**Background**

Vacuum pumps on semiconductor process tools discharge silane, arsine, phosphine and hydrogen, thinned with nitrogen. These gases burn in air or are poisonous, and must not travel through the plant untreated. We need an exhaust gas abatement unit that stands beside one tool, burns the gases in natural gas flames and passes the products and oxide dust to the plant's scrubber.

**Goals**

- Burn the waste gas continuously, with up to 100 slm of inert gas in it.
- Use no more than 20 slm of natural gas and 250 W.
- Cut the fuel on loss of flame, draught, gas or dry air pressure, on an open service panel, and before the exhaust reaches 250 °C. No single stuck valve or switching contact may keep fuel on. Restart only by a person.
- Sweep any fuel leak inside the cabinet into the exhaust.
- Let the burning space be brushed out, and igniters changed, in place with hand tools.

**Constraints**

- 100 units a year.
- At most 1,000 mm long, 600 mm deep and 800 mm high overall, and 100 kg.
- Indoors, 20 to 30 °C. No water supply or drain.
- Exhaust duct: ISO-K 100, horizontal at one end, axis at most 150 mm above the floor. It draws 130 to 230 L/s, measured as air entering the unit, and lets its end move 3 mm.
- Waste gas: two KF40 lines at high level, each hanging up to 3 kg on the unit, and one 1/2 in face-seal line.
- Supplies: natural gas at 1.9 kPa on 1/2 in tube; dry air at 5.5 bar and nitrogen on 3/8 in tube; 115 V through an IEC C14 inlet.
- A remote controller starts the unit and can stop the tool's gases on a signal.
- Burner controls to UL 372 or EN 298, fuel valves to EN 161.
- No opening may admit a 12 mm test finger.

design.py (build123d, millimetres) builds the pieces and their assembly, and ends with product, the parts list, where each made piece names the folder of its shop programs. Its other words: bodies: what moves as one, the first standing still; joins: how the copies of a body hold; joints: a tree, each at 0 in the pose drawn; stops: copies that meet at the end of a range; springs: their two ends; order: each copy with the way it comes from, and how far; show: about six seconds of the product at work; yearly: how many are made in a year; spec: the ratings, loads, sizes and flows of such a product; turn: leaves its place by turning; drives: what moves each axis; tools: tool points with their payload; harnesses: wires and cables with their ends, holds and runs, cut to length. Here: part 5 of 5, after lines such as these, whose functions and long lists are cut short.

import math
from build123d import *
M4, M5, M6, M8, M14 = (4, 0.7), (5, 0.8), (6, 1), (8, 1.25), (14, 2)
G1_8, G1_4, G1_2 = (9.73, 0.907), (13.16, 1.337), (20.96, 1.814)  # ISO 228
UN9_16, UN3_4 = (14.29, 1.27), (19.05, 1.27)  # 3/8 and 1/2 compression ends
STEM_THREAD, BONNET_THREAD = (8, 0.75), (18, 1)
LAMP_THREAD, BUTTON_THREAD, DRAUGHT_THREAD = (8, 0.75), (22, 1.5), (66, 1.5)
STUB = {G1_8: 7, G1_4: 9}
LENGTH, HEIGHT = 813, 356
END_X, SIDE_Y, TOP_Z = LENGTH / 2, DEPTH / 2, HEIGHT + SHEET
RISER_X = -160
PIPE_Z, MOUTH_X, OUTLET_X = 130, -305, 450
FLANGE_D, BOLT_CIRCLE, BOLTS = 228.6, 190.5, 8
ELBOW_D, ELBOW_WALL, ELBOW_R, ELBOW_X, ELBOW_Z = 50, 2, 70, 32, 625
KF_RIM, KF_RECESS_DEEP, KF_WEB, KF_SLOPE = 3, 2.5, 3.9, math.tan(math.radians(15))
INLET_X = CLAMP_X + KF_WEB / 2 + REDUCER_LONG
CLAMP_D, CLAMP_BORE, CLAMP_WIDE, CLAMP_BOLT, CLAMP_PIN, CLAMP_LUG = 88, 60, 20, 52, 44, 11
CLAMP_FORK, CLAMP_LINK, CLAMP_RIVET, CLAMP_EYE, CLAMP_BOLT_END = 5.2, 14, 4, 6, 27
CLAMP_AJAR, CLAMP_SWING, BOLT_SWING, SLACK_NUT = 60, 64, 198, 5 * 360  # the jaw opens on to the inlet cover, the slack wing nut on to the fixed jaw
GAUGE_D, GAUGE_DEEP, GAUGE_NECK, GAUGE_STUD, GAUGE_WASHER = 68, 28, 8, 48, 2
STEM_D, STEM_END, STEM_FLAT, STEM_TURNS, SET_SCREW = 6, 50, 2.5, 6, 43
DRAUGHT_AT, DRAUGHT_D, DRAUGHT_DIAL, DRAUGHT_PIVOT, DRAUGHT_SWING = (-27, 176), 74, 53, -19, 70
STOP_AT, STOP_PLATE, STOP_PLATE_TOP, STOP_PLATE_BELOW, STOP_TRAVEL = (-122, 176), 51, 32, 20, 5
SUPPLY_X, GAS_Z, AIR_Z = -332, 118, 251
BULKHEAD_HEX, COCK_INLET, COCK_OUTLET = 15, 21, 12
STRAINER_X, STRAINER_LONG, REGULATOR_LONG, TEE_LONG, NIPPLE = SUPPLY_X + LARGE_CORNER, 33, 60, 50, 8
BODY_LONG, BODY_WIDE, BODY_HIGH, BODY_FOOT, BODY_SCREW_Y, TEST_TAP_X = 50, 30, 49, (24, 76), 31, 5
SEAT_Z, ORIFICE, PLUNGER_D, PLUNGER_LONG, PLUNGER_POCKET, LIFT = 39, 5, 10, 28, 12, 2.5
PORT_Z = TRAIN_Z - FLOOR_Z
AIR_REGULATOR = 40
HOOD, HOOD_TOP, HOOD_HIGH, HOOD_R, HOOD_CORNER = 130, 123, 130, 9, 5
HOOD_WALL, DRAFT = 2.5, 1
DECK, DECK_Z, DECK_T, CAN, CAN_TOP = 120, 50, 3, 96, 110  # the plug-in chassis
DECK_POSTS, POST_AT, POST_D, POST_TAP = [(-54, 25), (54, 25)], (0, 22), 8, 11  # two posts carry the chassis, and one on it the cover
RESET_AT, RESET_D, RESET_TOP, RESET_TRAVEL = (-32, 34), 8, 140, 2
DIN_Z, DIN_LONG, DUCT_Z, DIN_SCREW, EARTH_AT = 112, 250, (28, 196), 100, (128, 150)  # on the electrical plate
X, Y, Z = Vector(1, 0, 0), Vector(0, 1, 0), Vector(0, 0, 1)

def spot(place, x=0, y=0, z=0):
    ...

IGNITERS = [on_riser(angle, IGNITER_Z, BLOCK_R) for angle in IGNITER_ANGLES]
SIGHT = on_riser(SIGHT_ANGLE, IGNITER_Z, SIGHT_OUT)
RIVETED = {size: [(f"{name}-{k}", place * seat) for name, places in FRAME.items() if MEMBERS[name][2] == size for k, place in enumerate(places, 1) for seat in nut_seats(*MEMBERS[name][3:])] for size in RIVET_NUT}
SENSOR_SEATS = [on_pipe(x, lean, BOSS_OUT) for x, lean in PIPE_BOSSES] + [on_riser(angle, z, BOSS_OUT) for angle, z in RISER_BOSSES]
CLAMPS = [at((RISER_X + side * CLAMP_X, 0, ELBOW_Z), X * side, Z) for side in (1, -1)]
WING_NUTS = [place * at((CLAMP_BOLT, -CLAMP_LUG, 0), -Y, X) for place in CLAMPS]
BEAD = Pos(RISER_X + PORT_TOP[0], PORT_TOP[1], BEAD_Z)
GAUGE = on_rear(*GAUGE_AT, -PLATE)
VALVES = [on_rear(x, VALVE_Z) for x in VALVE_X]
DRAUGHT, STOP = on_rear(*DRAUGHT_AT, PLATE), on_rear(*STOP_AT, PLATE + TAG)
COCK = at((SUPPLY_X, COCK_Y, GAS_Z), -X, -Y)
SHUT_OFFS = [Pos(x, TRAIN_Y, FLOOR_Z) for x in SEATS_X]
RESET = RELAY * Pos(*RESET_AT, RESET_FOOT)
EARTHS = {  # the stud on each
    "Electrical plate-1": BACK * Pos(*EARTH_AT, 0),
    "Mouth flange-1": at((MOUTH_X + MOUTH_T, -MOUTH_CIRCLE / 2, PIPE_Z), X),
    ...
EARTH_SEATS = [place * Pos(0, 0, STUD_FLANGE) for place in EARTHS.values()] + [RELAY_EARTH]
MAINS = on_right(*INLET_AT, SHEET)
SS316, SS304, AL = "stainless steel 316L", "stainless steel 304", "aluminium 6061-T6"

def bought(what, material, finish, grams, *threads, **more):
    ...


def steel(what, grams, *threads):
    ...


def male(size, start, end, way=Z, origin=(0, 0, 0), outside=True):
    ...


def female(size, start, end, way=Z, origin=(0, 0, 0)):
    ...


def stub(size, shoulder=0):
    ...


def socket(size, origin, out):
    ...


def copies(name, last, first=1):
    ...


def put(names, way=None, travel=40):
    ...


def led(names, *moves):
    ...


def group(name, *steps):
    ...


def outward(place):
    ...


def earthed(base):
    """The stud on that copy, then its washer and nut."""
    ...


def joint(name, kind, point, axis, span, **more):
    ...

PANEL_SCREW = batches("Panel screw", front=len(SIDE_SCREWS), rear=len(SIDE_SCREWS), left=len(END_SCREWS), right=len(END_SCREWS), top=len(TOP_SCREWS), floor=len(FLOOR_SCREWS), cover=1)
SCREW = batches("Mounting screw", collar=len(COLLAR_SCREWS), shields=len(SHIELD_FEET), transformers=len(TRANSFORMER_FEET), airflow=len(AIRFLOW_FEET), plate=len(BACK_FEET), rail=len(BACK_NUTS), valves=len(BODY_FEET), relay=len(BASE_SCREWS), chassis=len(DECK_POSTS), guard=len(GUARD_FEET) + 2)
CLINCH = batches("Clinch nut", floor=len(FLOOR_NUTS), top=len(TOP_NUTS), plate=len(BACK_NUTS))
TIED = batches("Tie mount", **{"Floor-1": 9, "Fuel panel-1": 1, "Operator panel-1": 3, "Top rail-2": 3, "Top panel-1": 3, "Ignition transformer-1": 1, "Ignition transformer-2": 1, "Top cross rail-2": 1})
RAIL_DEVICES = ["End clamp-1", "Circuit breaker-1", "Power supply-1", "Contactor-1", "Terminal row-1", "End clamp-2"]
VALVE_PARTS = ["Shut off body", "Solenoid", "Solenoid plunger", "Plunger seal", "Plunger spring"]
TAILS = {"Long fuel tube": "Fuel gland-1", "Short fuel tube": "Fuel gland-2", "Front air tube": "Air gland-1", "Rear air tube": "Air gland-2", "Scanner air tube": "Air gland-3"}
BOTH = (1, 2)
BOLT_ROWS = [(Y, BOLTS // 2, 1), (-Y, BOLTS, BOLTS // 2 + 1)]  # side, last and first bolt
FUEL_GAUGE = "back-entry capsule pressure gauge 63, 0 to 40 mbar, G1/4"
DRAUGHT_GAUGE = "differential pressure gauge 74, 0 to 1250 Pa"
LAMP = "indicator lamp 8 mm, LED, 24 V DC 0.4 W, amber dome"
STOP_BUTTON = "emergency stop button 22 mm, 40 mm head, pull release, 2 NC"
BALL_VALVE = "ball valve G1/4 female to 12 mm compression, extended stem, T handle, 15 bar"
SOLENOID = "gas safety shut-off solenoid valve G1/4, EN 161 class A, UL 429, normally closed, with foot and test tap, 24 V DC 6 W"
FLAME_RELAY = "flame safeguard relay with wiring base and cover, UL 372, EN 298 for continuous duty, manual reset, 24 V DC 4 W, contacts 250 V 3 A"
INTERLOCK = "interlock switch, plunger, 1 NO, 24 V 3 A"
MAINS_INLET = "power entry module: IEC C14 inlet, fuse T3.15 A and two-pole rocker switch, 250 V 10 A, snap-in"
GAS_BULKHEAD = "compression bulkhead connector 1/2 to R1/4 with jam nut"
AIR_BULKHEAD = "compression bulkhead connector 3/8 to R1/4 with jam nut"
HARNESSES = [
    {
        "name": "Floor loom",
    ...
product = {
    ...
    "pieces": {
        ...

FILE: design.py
        "Gauge washer": bought("metal seal washer for G1/4 gauges, EN 837-1, soft copper", "copper", "copper", 0.9),
        "Hex nipple": steel("hexagon nipple R1/4", 24, stub(G1_4), male(G1_4, NIPPLE, NIPPLE + STUB[G1_4])),
        "Gas bulkhead": steel(GAS_BULKHEAD, 105, male(UN3_4, 0, 32), stub(G1_4, -BULKHEAD_HEX)),
        "Gas bulkhead nut": steel(GAS_BULKHEAD, 16, female(UN3_4, 0, 7)),
        "Air bulkhead": steel(AIR_BULKHEAD, 62, male(UN9_16, 0, 28), stub(G1_4, -BULKHEAD_HEX)),
        "Air bulkhead nut": steel(AIR_BULKHEAD, 7, female(UN9_16, 0, 6)),
        "Fuel gauge": bought(FUEL_GAUGE, "stainless steel", "stainless", 150, stub(G1_4, -GAUGE_DEEP - GAUGE_NECK)),
        "Fuel gauge dial": bought(FUEL_GAUGE, "aluminium", "white paint", 6),
        "Fuel gauge pointer": bought(FUEL_GAUGE, "aluminium", "black paint", 0.2),
        "Fuel gauge window": bought(FUEL_GAUGE, "PC", "clear", 7),
        "Draught gauge": bought(DRAUGHT_GAUGE, "PA6-GF30", "black plastic", 140, male(DRAUGHT_THREAD, 0, -38)),
        "Draught gauge dial": bought(DRAUGHT_GAUGE, "aluminium", "white paint", 4),
        "Draught gauge pointer": bought(DRAUGHT_GAUGE, "aluminium", "red paint", 0.2),
        "Draught gauge window": bought(DRAUGHT_GAUGE, "PC", "clear", 5),
        "Draught gauge ring": bought("gauge mounting ring M66 x 1.5", "PA6-GF30", "black plastic", 10, female(DRAUGHT_THREAD, 0, 8)),
        "Lamp": bought(LAMP, "brass", "nickel", 4.1, male(LAMP_THREAD, 0, -18)),
        "Lamp lens": bought(LAMP, "PC", "#f0a020 plastic", 0.4),
        "Lamp nut": bought("lamp nut M8 x 0.75", "brass", "nickel", 0.6, female(LAMP_THREAD, 0, 2)),
        "Stop button": bought(STOP_BUTTON, "zinc", "chrome", 45, male(BUTTON_THREAD, 0, -13)),
        "Stop button head": bought(STOP_BUTTON, "PA6", "#c8201c plastic", 14),
        "Stop button contacts": bought(STOP_BUTTON, "PA6", "grey plastic", 28),
        "Gas cock": bought(BALL_VALVE, "brass", "nickel", 105, socket(G1_4, (-COCK_INLET, 0, 0), -X)),
        "Gas cock handle": bought(BALL_VALVE, "brass", "yellow paint", 40),
        "Gas strainer": bought("in-line strainer G1/4 female to R1/4, stainless gauze 0.2", "brass", "brass", 95, stub(G1_4), socket(G1_4, (0, 0, STRAINER_LONG), Z)),
        "Gas regulator": bought("appliance gas regulator G1/4, 12 to 20 mbar, with vent limiter", "aluminium", "aluminium", 160, *[socket(G1_4, way * REGULATOR_LONG / 2, way) for way in (X, -X)]),
        "Switch tee": steel("pipe tee R1/4, male run, female branch", 130, *[male(G1_4, TEE_LONG / 2, TEE_LONG / 2 + STUB[G1_4], way) for way in (X, -X)], socket(G1_4, (0, 0, 20), Z)),
        "Gas pressure switch": bought("gas pressure switch R1/4, 5 to 50 mbar, 24 V 2 A", "aluminium", "grey plastic", 120, stub(G1_4)),
        "Air pressure switch": bought("air pressure switch R1/4, 0.5 to 3 bar, 24 V 2 A", "brass", "brass", 85, stub(G1_4)),
        "Air regulator": bought("air regulator G1/4, 0.2 to 3 bar, with gauge", "aluminium", "black paint", 210, *[socket(G1_4, way * AIR_REGULATOR / 2, way) for way in (X, -X)]),
        "Shut off body": bought(SOLENOID, "aluminium", "aluminium", 130, *[socket(G1_4, way * BODY_LONG / 2 + Z * PORT_Z, way) for way in (X, -X)], socket(G1_8, (TEST_TAP_X, BODY_WIDE / 2, PORT_Z), Y)),
        "Solenoid": bought(SOLENOID, "stainless steel", "black plastic", 170),
        "Test plug": steel("hexagon socket pipe plug R1/8, DIN 906", 3.5, stub(G1_8)),
        "Solenoid plunger": bought(SOLENOID, "stainless steel 430", "steel", 14),
        "Plunger seal": bought(SOLENOID, "rubber FKM", "black rubber", 0.3),
        "Plunger spring": bought(SOLENOID, SS304, "stainless", 0.3),
        "Relay base": bought(FLAME_RELAY, "galvanised steel DX51D", "zinc steel", 430, *[female(M4, DECK_Z, DECK_Z - POST_TAP, Z, (*place, 0)) for place in DECK_POSTS]),
        "Terminal strip": bought(FLAME_RELAY, "PA6 V0", "white plastic", 28),
        "Relay chassis": bought(FLAME_RELAY, "PA6-GF30 V0", "black plastic", 420, female(M4, 0, -POST_TAP, Z, (*POST_AT, HOOD_HIGH - HOOD_WALL))),
        "Reset button": bought(FLAME_RELAY, "acetal (POM)", "#e03a26 plastic", 3),
        "Relay cover": bought(FLAME_RELAY, "ABS V0", "#c3bf92 plastic", 135),
        "Cable clamp": bought("two-screw cable connector for 1/2 in knockout, cable 3 to 8", "zinc", "zinc steel", 30, male(G1_2, 0, -8)),
        "Cable clamp nut": bought("conduit lock nut 1/2 in", "zinc", "zinc steel", 6, female(G1_2, 0, 4)),
        "Grommet": bought("push-in rubber grommet with a tapered lip, hole 20, bore 15, panel 1.5", "rubber", "black rubber", 1.9),
        "Ignition transformer": bought("ignition transformer 115 V 80 W to 7 kV 10 mA, potted, continuous duty", "mild steel S235", "grey paint", 2400),
        "Airflow switch": bought("differential air pressure switch, 50 to 1200 Pa, with foot, 24 V 2 A", "zinc steel", "black paint", 320),
        "Interlock switch": bought(INTERLOCK, "PA6-GF30", "red plastic", 80),
        "Interlock plunger": bought(INTERLOCK, "stainless steel", "steel", 8),
        "DIN rail": bought("top hat rail 35 x 7.5, 250 long", "zinc steel", "zinc steel", 85),
        "Wire duct": bought("slotted wiring duct 30 x 40, 250 long", "PVC", "grey plastic", 45),
        "Duct cover": bought("wiring duct cover 30, 250 long", "PVC", "grey plastic", 18),
        "End clamp": bought("rail end clamp, 8 wide", "PA6 V0", "grey plastic", 9),
        "Circuit breaker": bought("circuit breaker 1-pole C4 230 V", "PA6-GF30 V0", "light grey plastic", 100),
        "Power supply": bought("rail power supply 115 V to 24 V 1.3 A 30 W", "PC-ABS V0", "dark grey plastic", 120),
        "Contactor": bought("contactor 9 A, 2 NO and 1 NC mirror contact, coil 24 V DC", "PA6-GF30 V0", "light grey plastic", 130),
        "Terminal row": bought("row of 21 feed-through and 4 earth rail terminals with plug-in bridges and end plate, 2.5 mm2, 24 A", "PA6-GF30 V0", "light grey plastic", 205),
        "Tie mount": bought("self-adhesive cable tie mount 19 x 19", "PA6", "white plastic", 1),
        "Mains inlet": bought(MAINS_INLET, "PA6 V0", "black plastic", 28),
        "Mains rocker": bought(MAINS_INLET, "PC", "red plastic", 1.5),
        "Controller socket": bought("circular connector, 7 pins, panel, M22, 60 V 5 A", "brass", "nickel", 35, male(BUTTON_THREAD, 0, -20)),
        "Thermocouple jack": bought("round thermocouple panel jack, type K, M22", "PA6-GF30", "yellow plastic", 14, male(BUTTON_THREAD, 0, -20)),
    },
    "bodies": {
        "frame": ["Bottom rail-1"],
        **{f"fuel valve {k}": [f"Solenoid plunger-{k}", f"Plunger seal-{k}"] for k in BOTH},
        **{f"igniter {k} flow": [f"Needle stem-{k}", f"Valve knob-{k}", f"Knob set screw-{k}"] for k in BOTH},
        **{f"{body} {k}": [f"{name}-{k}"] for k in BOTH for body, name in (("clamp", "Swing jaw"), ("swing bolt", "Clamp bolt"), ("wing nut", "Wing nut"))},
        "stop": ["Stop button head-1"],
        "reset": ["Reset button-1"],
        "fuel pressure": ["Fuel gauge pointer-1"],
        "draught": ["Draught gauge pointer-1"],
        "gas cock": ["Gas cock handle-1"],
        "mains": ["Mains rocker-1"],
    },
    "joins": [
        # The frame is MIG welded, the chamber and inlet head TIG welded, the studs by capacitor discharge.
        *[[f"{name}-{k}", "Base pan-1", "weld"] for name in ("Bottom rail", "Bearer") for k in BOTH],
        *[[f"{cross}-{i}", f"{rail}-{k}", "weld"] for cross, rail in (("Bearer", "Bottom rail"), ("Top cross rail", "Top rail")) for i in BOTH for k in BOTH],
        *[[f"Post-{i + 1}", rail, "weld"] for i in range(4) for rail in (f"Bottom rail-{i % 2 + 1}", f"Top rail-{i % 2 + 1}", f"Bottom cross rail-{i // 2 + 1}")],
        *[[f"{name}-{k}", member, "stake"] for name, size in (("Rivet nut", M4), ("Bearer nut", M6)) for k, (member, _) in enumerate(RIVETED[size], 1)],
        *[[name, "Main pipe-1", "weld"] for name in ["Riser-1", "Baffle-1", "Mouth flange-1", "Outlet ring-1", "Outlet flange-1", "Chamber foot-1", *copies("Sensor boss", 4)]],
        *[[name, "Riser-1", "weld"] for name in ["Riser flange-1", "Air scoop-1", *copies("Sensor boss", 6, 5), "Sight tube-1", *copies("Igniter boss", 2)]],
        *[["Riser shield-1", name, "weld"] for name in ["Sight tube-1", *copies("Igniter boss", 2)]],
        *[[name, "Purge ring-1", "weld"] for name in ("Purge connector-1", "Purge stub-1")],
        *[[name, "Inlet cover-1", "weld"] for name in ["Port tube-1", *copies("Inlet elbow", 2)]],
        *[[f"KF50 flange-{k}", f"Inlet elbow-{k}", "weld"] for k in BOTH],
        ["Face seal gland-1", "Port tube-1", "weld"],
        *[[gland, f"{tube}-1", "weld"] for tube, gland in TAILS.items()],
        *[[name, "Fuel panel-1", "weld"] for name in copies("Weld stud", 2)],
        *[[f"Earth stud-{k}", name, "weld"] for k, name in enumerate(EARTHS, 1)],
        *[[f"Fixed jaw-{k}", f"{flange}-{k}", "clamp"] for k in BOTH for flange in ("KF50 flange", "Reducer")],  # both jaws grip, and the open clamp comes right off
        *[[f"Dust cap-{k}", f"Reducer-{k}", "snap"] for k in BOTH],  # stretched over the flange, and pulled off for use
        *[[f"Igniter boot-{k}", f"Igniter insulator-{k}", "press"] for k in BOTH],  # rubber, pushed on and pulled off by hand
        *[[name, sheet, "press"] for names, sheet in ((CLINCH["floor"], "Floor-1"), (CLINCH["top"], "Top panel-1"), (CLINCH["plate"], "Electrical plate-1"), (copies("Fuel panel nut", 4), "Fuel panel-1"), (["Post stud-1"], "Relay base-1")) for name in names],
        *[[name, panel, "glue"] for name, panel in (("Voltage label-1", "Service panel-1"), ("Flashback label-1", "Service panel-1"), ("Air tag-1", "Operator panel-1"), ("Gas tag-1", "Operator panel-1"))],
        *[[name, base, "glue"] for base, names in TIED.items() for name in names],
        *[[tube, fitting, "crimp"] for tube, *fittings in (
            ("Purge stub-1", "Purge elbow-1"),
            ("Gas inlet tube-1", "Gas cock-1", "Gas elbow-1"),
            ("Supply tube-1", "Outlet connector-1", "Tube tee-2"),
            ("Header tube-1", "Tube tee-1", "Tube tee-2"),
            ("Gauge tube-1", "Tube tee-1", "Gauge elbow-1"),
            ("Long fuel tube-1", "Tube elbow-1"),
            ("Short fuel tube-1", "Tube elbow-2"),
            ("Front air tube-1", "Tube connector-1"),
            ("Rear air tube-1", "Tube connector-2"),
            ("Scanner air tube-1", "Tube connector-3"),
        ) for fitting in fittings],
        *[[name, "DIN rail-1", "clamp"] for name in copies("End clamp", 2)],
        ["Mains inlet-1", "Outlet panel-1", "snap"],
        *[[name, "Top panel-1", "snap"] for name in copies("Grommet", 2)],
        *[[f"Duct cover-{k}", f"Wire duct-{k}", "snap"] for k in BOTH],
    ],
    "joints": [
        *[joint(f"fuel valve {k}", "slide", spot(place, z=SEAT_Z), Z, LIFT) for k, place in zip(BOTH, SHUT_OFFS)],
        *[joint(f"igniter {k} flow", "screw", spot(place), Y, 360 * STEM_TURNS, pitch=STEM_THREAD[1], holds_by=[f"Stem packing-{k}", f"Needle stem-{k}"]) for k, place in zip(BOTH, VALVES)],
        *[move for k, place, nut in zip(BOTH, CLAMPS, WING_NUTS) for move in (
            joint(f"swing bolt {k}", "hinge", spot(place, CLAMP_BOLT, CLAMP_EYE), outward(place), BOLT_SWING, after={f"wing nut {k}": SLACK_NUT}, holds_by="hand"),
            joint(f"wing nut {k}", "screw", spot(nut), outward(nut), 360 * ((CLAMP_BOLT_END - CLAMP_LUG) / M5[1] + 1), on=f"swing bolt {k}", pitch=M5[1], comes_out=True),
            joint(f"clamp {k}", "hinge", spot(place, -CLAMP_PIN, CLAMP_LINK / 2), -outward(place), CLAMP_SWING, after={f"wing nut {k}": SLACK_NUT, f"swing bolt {k}": 90}, holds_by="hand"))],
        joint("stop", "slide", spot(STOP), -Y, STOP_TRAVEL, holds_by=["Stop button-1", "Stop button head-1"]),
        joint("reset", "slide", spot(RESET), -Z, RESET_TRAVEL, holds_by=["Relay chassis-1", "Reset button-1"]),  # it doesn't latch: the relay's own spring holds it up
        joint("fuel pressure", "hinge", spot(GAUGE, z=-7), -Y, 270, holds_by="load"),
        joint("draught", "hinge", spot(DRAUGHT, y=DRAUGHT_PIVOT), -Y, DRAUGHT_SWING, holds_by="load"),
        joint("gas cock", "hinge", spot(COCK), outward(COCK), 90, holds_by=["Gas cock-1", "Gas cock handle-1"]),
        joint("mains", "hinge", spot(MAINS, 0, 14, 2), Z, 18, holds_by=["Mains inlet-1", "Mains rocker-1"]),
    ],
    "stops": [
        *[{"joint": f"fuel valve {k}", "at": 0, "between": [f"Plunger seal-{k}", f"Shut off body-{k}"]} for k in BOTH],
        *[{"joint": f"fuel valve {k}", "at": LIFT, "between": [f"Solenoid plunger-{k}", f"Solenoid-{k}"]} for k in BOTH],
        *[{"joint": f"igniter {k} flow", "at": 0, "between": [f"Needle stem-{k}", f"Needle valve body-{k}"]} for k in BOTH],
        *[{"joint": f"igniter {k} flow", "at": 360 * STEM_TURNS, "between": [f"Needle stem-{k}", f"Packing washer-{k}"]} for k in BOTH],
        *[{"joint": f"wing nut {k}", "at": 0, "between": [f"Wing nut-{k}", f"Swing jaw-{k}"]} for k in BOTH],
        *[{"joint": f"swing bolt {k}", "at": BOLT_SWING, "between": [f"Wing nut-{k}", f"Fixed jaw-{k}"]} for k in BOTH],
        *[{"joint": f"clamp {k}", "at": CLAMP_SWING, "between": [f"Swing jaw-{k}", "Inlet cover-1"]} for k in BOTH],
        {"joint": "stop", "at": STOP_TRAVEL, "between": ["Stop button head-1", "Stop button-1"]},
        {"joint": "reset", "at": RESET_TRAVEL, "between": ["Reset button-1", "Relay chassis-1"]},
    ],
    "springs": [{"copy": f"Plunger spring-{k}", "from": [f"fuel valve {k}", list(spot(place, z=SEAT_Z + PLUNGER_LONG - PLUNGER_POCKET))], "to": ["frame", list(spot(place, z=SEAT_Z + PLUNGER_LONG + LIFT))]} for k, place in zip(BOTH, SHUT_OFFS)],
    "drives": [{"joint": f"fuel valve {k}", "by": [f"Solenoid-{k}", f"Solenoid plunger-{k}"], "rated": 8, "peak": 15, "speed": 100, "brake": False} for k in BOTH],
    "tools": [{"on": f"Reducer-{k}", "at": [RISER_X + side * INLET_X, 0, ELBOW_Z], "payload_kg": 3} for k, side in zip(BOTH, (1, -1))],
    "order": [
        put("Base pan-1"),
        put(copies("Bottom rail", 2), Z, 60),
        put(copies("Bearer", 2) + copies("Post", 4), Z, 60),
        put(copies("Bottom cross rail", 2), Z, HEIGHT),
        put(copies("Top rail", 2), Z),
        put(copies("Top cross rail", 2), Z),
        *[step for post in ("Post-1", "Post-3", "Post-4") for step in earthed(post)],
        *[put([f"Rivet nut-{k}" for k, (_, place) in enumerate(RIVETED[M4], 1) if outward(place).dot(way) > 0.5], way, 20) for way in (X, -X, Y, -Y, Z)],
        put(copies("Bearer nut", 4), Z, 20),
        group("floor",
              put("Floor-1"),
              *earthed("Floor-1"),
              put(CLINCH["floor"], -Z, 10),
              put(TIED["Floor-1"], Z, 10)),
        led("@floor", Z * 10, -Y * 480),
        put(PANEL_SCREW["floor"], Z, 20),
        put(["Saddle-1", *copies("Heat shield", 2)], Z, HEIGHT),
        put(copies("Saddle bolt", 4, 3) + SCREW["shields"], Z, 20),
        put([*copies("Ignition transformer", 2), "Airflow switch-1", "Interlock switch-1", "Interlock plunger-1"], -Y, 140),
        put(SCREW["transformers"] + SCREW["airflow"] + copies("Interlock screw", 2), Z),
        put(TIED["Ignition transformer-1"] + TIED["Ignition transformer-2"], Y, 10),
        group("chamber",
              put("Main pipe-1"),
              put("Baffle-1", -X, 280),
              put("Mouth flange-1", -X),
              put("Outlet ring-1", X),
              put("Outlet flange-1", X),
              *[led(name, X * 14, -Y * 40) for name in ("Earth stud-2", "Lock washer-2", "Stud nut-2")],
              *[put(f"Sensor boss-{k}", outward(place)) for k, place in enumerate(SENSOR_SEATS[:4], 1)],
              put("Chamber foot-1", -Z),
              group("riser", put("Riser-1"), put("Air scoop-1", -Z, 80)),
              put("@riser", Z, 60),
              *[put(f"Sensor boss-{k}", outward(place)) for k, place in enumerate(SENSOR_SEATS[4:], 5)],
              put("Sight tube-1", outward(SIGHT)),
              *[put(f"Igniter boss-{k}", outward(place)) for k, place in zip(BOTH, IGNITERS)],
              put("Riser shield-1", Z, HEIGHT),
              put("Riser flange-1", Z)),
        led("@chamber", Z * 10, -X * (OUTLET_X + MOUTH_X) / 2, Z * HEIGHT),
        *[led(f"Saddle bolt-{k}", Z * 25, -X * 30, way * 60, Z * HEIGHT) for k, way in zip(BOTH, (-Y, Y))],
        put("U bolt-1", Z, 120),
        put(copies("U bolt nut", 2), -Z, 20),
        *[led(name, -X * 20, Z * 20, -X * 100) for name in ("Intake bell-1", "Mouth screen-1")],
        put(copies("Screen screw", 4), -X, 30),
        *[put(name, outward(place), 100) for name, place in zip([*copies("Pitot probe", 2), "Limit thermostat-1", *copies("Thermocouple", 2), "Riser thermostat-1"], SENSOR_SEATS)],
        *[led(name, outward(SIGHT) * 20, Z * 200) for name in ("Scanner washer-1", "Flame scanner-1")],
        put("Air restrictor-3", Z),
        *[step for k, place in zip(BOTH, IGNITERS) for step in (
            group(f"igniter {k}",
                  put(f"Igniter block-{k}"),
                  put(f"Igniter nozzle-{k}", -outward(place)),
                  put([f"Spark igniter-{k}", f"Igniter insulator-{k}", f"Igniter electrode-{k}"], outward(place), 120),
                  put([f"Check valve-{k}", f"Air restrictor-{k}"], Z)),
            put(f"Igniter gasket-{k}", outward(place)),
            put(f"@igniter {k}", outward(place), 60),
            put(copies("Igniter screw", 2 * k, 2 * k - 1), outward(place), 80),
            put(f"Igniter boot-{k}", outward(place)))],
        group("electrical plate",
              put("Electrical plate-1"),
              *earthed("Electrical plate-1"),
              put(CLINCH["plate"], Y),
              put(["DIN rail-1", *copies("Wire duct", 2)], -Y),
              put(SCREW["rail"], -Y, 50),
              *[put(name, -X, DIN_LONG) for name in reversed(RAIL_DEVICES)]),  # each also clips on and off from the front
        put("@electrical plate", -Y, 170),
        put(SCREW["plate"], Z, 20),
        *[group(f"needle valve {k}",
                put(f"Needle valve body-{k}"),
                put(f"Tube tee-{k}", -Z),
                put(f"Tube elbow-{k}", -Y),
                *[put(f"{name}-{k}", Y, 70) for name in ("Needle stem", "Packing washer", "Stem packing", "Packing follower")]) for k in BOTH],
        group("header", put("@needle valve 2"), put("Header tube-1", X), put("@needle valve 1", X), put("Supply tube-1", -X)),
        group("fuel panel",
              put("Fuel panel-1"),
              put(copies("Weld stud", 2), -Y),
              *earthed("Fuel panel-1"),
              put(copies("Fuel panel nut", 4) + TIED["Fuel panel-1"], -Y),
              *[put([f"Lamp-{k}", f"Lamp lens-{k}"], Y) for k in BOTH],
              put(copies("Lamp nut", 2), -Y),
              put(["Fuel gauge-1", "Fuel gauge dial-1", "Fuel gauge pointer-1", "Fuel gauge window-1"], -Y),
              put("Gauge bracket-1", -Y, 60),
              put(copies("Bracket nut", 2), -Y),
              put("Gauge washer-1", -Y),
              put("Gauge elbow-1", -Y),
              put("@header", -Y, 130),
              put(copies("Bonnet nut", 2), Y, 60),
              put(copies("Gland nut", 2), Y, 60),
              put(copies("Valve knob", 2), Y),
              put(copies("Knob set screw", 2), Z, 20),
              put("Gauge tube-1", X, 180)),
        group("operator panel",
              put("Operator panel-1"),
              *earthed("Operator panel-1"),
              put(["Air bulkhead-1", *TIED["Operator panel-1"]], -Y),
              put("Air bulkhead nut-1", Y),
              put(["Air tag-1", "Gas tag-1", "Stop plate-1"], Y),
              *[put(name, -Y) for name in ("Air regulator-1", "Hex nipple-1", "Air manifold-1", "Air pressure switch-1")],
              put(copies("Tube connector", 3), Z),
              put(["Draught gauge-1", "Draught gauge dial-1", "Draught gauge pointer-1", "Draught gauge window-1"], Y, 60),
              put(["Stop button-1", "Stop button head-1"], Y),
              put(["Draught gauge ring-1", "Panel nut-1"], -Y, 60),
              put("Stop button contacts-1", -Y),
              put("@fuel panel", -Y, 260),
              put(copies("Fuel panel screw", 4), Y, 20)),
        put("@operator panel", Y, 220),
        put(PANEL_SCREW["rear"], Y, 20),
        group("gas inlet", put("Gas bulkhead-1"), put(["Gas cock-1", "Gas cock handle-1"], -Y)),
        led("@gas inlet", -Y * 65, -X * 120),
        put("Gas bulkhead nut-1", Y),
        group("fuel train",
              put([f"{name}-1" for name in VALVE_PARTS]),
              put("Hex nipple-2", X),
              put([f"{name}-2" for name in VALVE_PARTS], X),
              put("Outlet connector-1", X),
              put(copies("Test plug", 2), Y),
              *[put(name, -X) for name in ("Switch tee-1", "Gas regulator-1", "Gas strainer-1", "Gas elbow-1")],
              put("Gas pressure switch-1", Z)),
        led("@fuel train", -X * 20, Z * 45, -X * 360),  # it goes in and comes out by the intake end, with the operator panel in place
        put(SCREW["valves"], Z, HEIGHT),
        led("Gas inlet tube-1", -Y * 25, Z * 20, -X * 120),
        put(copies("Tail gasket", len(TAILS)), Z, 110),
        *[group(tube.lower(), put(gland), put(f"Tail nut-{k}", Z), put(f"{tube}-1", Z)) for k, (tube, gland) in enumerate(TAILS.items(), 1)],
        put("@front air tube", Z, 110),
        put("@scanner air tube", Z, 110),
        put("@rear air tube", Z, 110),
        led("@short fuel tube", Z * 100, X * 30, Z * 260),
        led("@long fuel tube", Z * 100, -Y * 40, Z * 260),
        led(TIED["Top rail-2"], -Y * 10, Z * 40),
        led(TIED["Top cross rail-2"], -X * 10, Z * 40),
        group("outlet panel",
              put("Outlet panel-1"),
              *earthed("Outlet panel-1"),
              put(["Mains inlet-1", "Mains rocker-1"], X),
              put(["Controller socket-1", *copies("Thermocouple jack", 2)], X),
              put(copies("Panel nut", 4, 2), -X)),
        put("@outlet panel", X, 80),
        put(PANEL_SCREW["right"], X, 20),
        group("intake panel", put("Intake panel-1"), *earthed("Intake panel-1")),
        put("@intake panel", -X),
        put(PANEL_SCREW["left"], -X, 20),
        group("top", put("Top panel-1"), *earthed("Top panel-1"), put(CLINCH["top"] + TIED["Top panel-1"], -Z, 10), put(copies("Grommet", 2), Z, 10)),
        put("@top", Z, 200),
        put(PANEL_SCREW["top"], Z, 20),
        led("Top hatch-1", Z * 10, Y * 240),
        led("Collar half-1", Z * 10, -Y * 240),
        put(SCREW["collar"], Z, 20),
        group("relay base",
              put(["Relay base-1", "Terminal strip-1"]),
              put("Post stud-1", -Z, 20),
              put(copies("Cable clamp", 2), Y),
              led(copies("Cable clamp nut", 2), -Y * 12, Z * 60),
              *[put(f"{name}-{len(EARTH_SEATS)}", Z, 70) for name in ("Lock washer", "Stud nut")]),

        put("@relay base", Z),
        put(SCREW["relay"], Z, 70),
        put(["Relay chassis-1", "Reset button-1"], Z, 100),
        put(SCREW["chassis"], Z, 20),
        put("Relay cover-1", Z, 100),
        put(PANEL_SCREW["cover"], Z, 20),
        put("Flange gasket-1", Z),
        group("purge ring", put("Purge ring-1"), put("Purge connector-1", -X), put("Purge stub-1", X), put("Purge elbow-1", X)),
        put("@purge ring", Z),
        put("Flange gasket-2", Z),
        group("inlet cover",
              put("Inlet cover-1"),
              put(copies("Inlet elbow", 2), Z),
              *[put(f"KF50 flange-{k}", outward(place)) for k, place in zip(BOTH, CLAMPS)],
              put("Port tube-1", Z, 120),
              put(["Face seal gland-1", "Face seal nut-1"], Z),
              put(copies("Flange bolt", BOLTS), Z, 180)),
        put("@inlet cover", Z, 80),
        *[led(copies("Flange nut", *row), -Z * 30, way * 260) for way, *row in BOLT_ROWS],
        led("Riser guard-2", Z * 5, -Y * 300),
        put(SCREW["guard"][:2], Z, 20),
        led("Riser guard-1", Z * 5, Y * 300),
        put(SCREW["guard"][2:], Y, 20),
        put(copies("Stud nut", len(EARTH_SEATS) + 2, len(EARTH_SEATS) + 1), -Y, 20),
        put("Face seal gasket-1", Z),
        put("Face seal plug-1", Z),
        *[step for k, place in zip(BOTH, CLAMPS) for step in (
            put([f"Centring ring-{k}", f"Centring ring seal-{k}"], outward(place)),
            put(f"Reducer-{k}", outward(place)),
            put([f"Fixed jaw-{k}", f"Clamp bolt-{k}"], place.y_axis.direction, 100),
            {**put(f"Swing jaw-{k}", -place.y_axis.direction, 100), "turn": {"at": list(spot(place, -CLAMP_PIN, CLAMP_LINK / 2)), "axis": list(-outward(place)), "angle": CLAMP_AJAR}},  # the clamp comes with its jaws riveted together
            put(f"Wing nut-{k}", outward(WING_NUTS[k - 1])),
            put(f"Dust cap-{k}", outward(place)))],
        put(copies("Duct cover", 2), -Y, 100),
        group("service panel", put("Service panel-1"), *earthed("Service panel-1"), put("Voltage label-1", -Y), put("Flashback label-1", -Y)),
        put("@service panel", -Y),
        put(PANEL_SCREW["front"], -Y, 20),
    ],
    "harnesses": HARNESSES,
    "show": [
        {"move": {"gas cock": 90, "mains": 18, "draught": 40}, "seconds": 0.6},
        {"move": {"reset": RESET_TRAVEL}, "seconds": 0.2},
        {"move": {"reset": 0}, "seconds": 0.2},
        {"move": {"fuel valve 1": LIFT, "fuel valve 2": LIFT, "fuel pressure": 110}, "seconds": 0.5},
        {"move": {"igniter 1 flow": 1440, "fuel pressure": 95}, "light": True, "seconds": 1.2},
        {"move": {"igniter 2 flow": 1440, "fuel pressure": 65}, "light": True, "seconds": 1.2},
        {"move": {"stop": STOP_TRAVEL}, "seconds": 0.3},
        {"move": {"fuel valve 1": 0, "fuel valve 2": 0, "fuel pressure": 0}, "light": False, "seconds": 0.5},
        {"move": {"gas cock": 0, "mains": 0}, "seconds": 0.6},
        *[{"move": {f"{name} {k}": to for k in BOTH}, "seconds": 0.9} for name, to in (("wing nut", SLACK_NUT), ("swing bolt", 180), ("clamp", CLAMP_AJAR))],
    ],
    "spec": {
        "size": [None, None, 697],
        "grams": 75600,
        "volts": 115,
        "watts": 200,
        "range_c": [20, 200],
        "hot": {**dict.fromkeys(copies("Igniter nozzle", 2), 600), "Baffle-1": 450, "Air scoop-1": 450, "Riser-1": 430},  # estimates; the riser's holds at its thermostat
        "wetted": ["Main pipe-1", "Outlet flange-1", "Riser-1", "Baffle-1", "Air scoop-1", "Sight tube-1", "Riser flange-1", "Purge ring-1", "Inlet cover-1", "Port tube-1", "Face seal gland-1", "Face seal gasket-1", "Face seal plug-1", *copies("Sensor boss", 6, 3),
                   *[f"{name}-{k}" for name in ("Inlet elbow", "KF50 flange", "Centring ring", "Centring ring seal", "Reducer", "Flange gasket", "Igniter boss", "Igniter nozzle") for k in BOTH]],
        "meets": ["SiH4", "AsH3", "PH3", "H2", "CH4"],
        "mates": [
            *[[f"Reducer-{k}", "KF40 flange", [RISER_X + side * INLET_X, 0, ELBOW_Z], [side, 0, 0]] for k, side in zip(BOTH, (1, -1))],
            *[[f"KF50 flange-{k}", "KF50 flange", list(spot(place, z=-KF_WEB / 2)), list(outward(place))] for k, place in zip(BOTH, CLAMPS)],
            ["Face seal gland-1", "face seal 1/2 female", list(spot(BEAD)), [0, 0, 1]],
            ["Outlet flange-1", "ISO-K100 flange", [OUTLET_X, 0, PIPE_Z], [1, 0, 0]],
        ],
        "flows": [
            {"of": "air", "bar": 0, "in": [MOUTH_X + 10, 0, PIPE_Z], "out": [OUTLET_X - 10, 0, PIPE_Z], "bore": 50},
            *[{"of": "waste gas", "bar": 0, "in": [RISER_X + side * (INLET_X - 20), 0, ELBOW_Z], "out": [OUTLET_X - 10, 0, PIPE_Z], "bore": 32} for side in (1, -1)],
            *[{"of": "natural gas", "bar": 0.02, "in": [SUPPLY_X, SIDE_Y + 25, GAS_Z], "out": list(spot(place, 0, 3.5, -20)), "open": {"gas cock": 90, "fuel valve 1": LIFT, "fuel valve 2": LIFT, f"igniter {k} flow": 360 * STEM_TURNS}, "shut": {"gas cock": 90, "fuel valve 1": 0, "fuel valve 2": 0}} for k, place in zip(BOTH, IGNITERS)],
            *[{"of": "air", "bar": 5.5, "in": [SUPPLY_X, SIDE_Y + 22, AIR_Z], "out": list(spot(place, 0, 3.5, -20))} for place in (*IGNITERS, SIGHT)],
        ],
    },
}
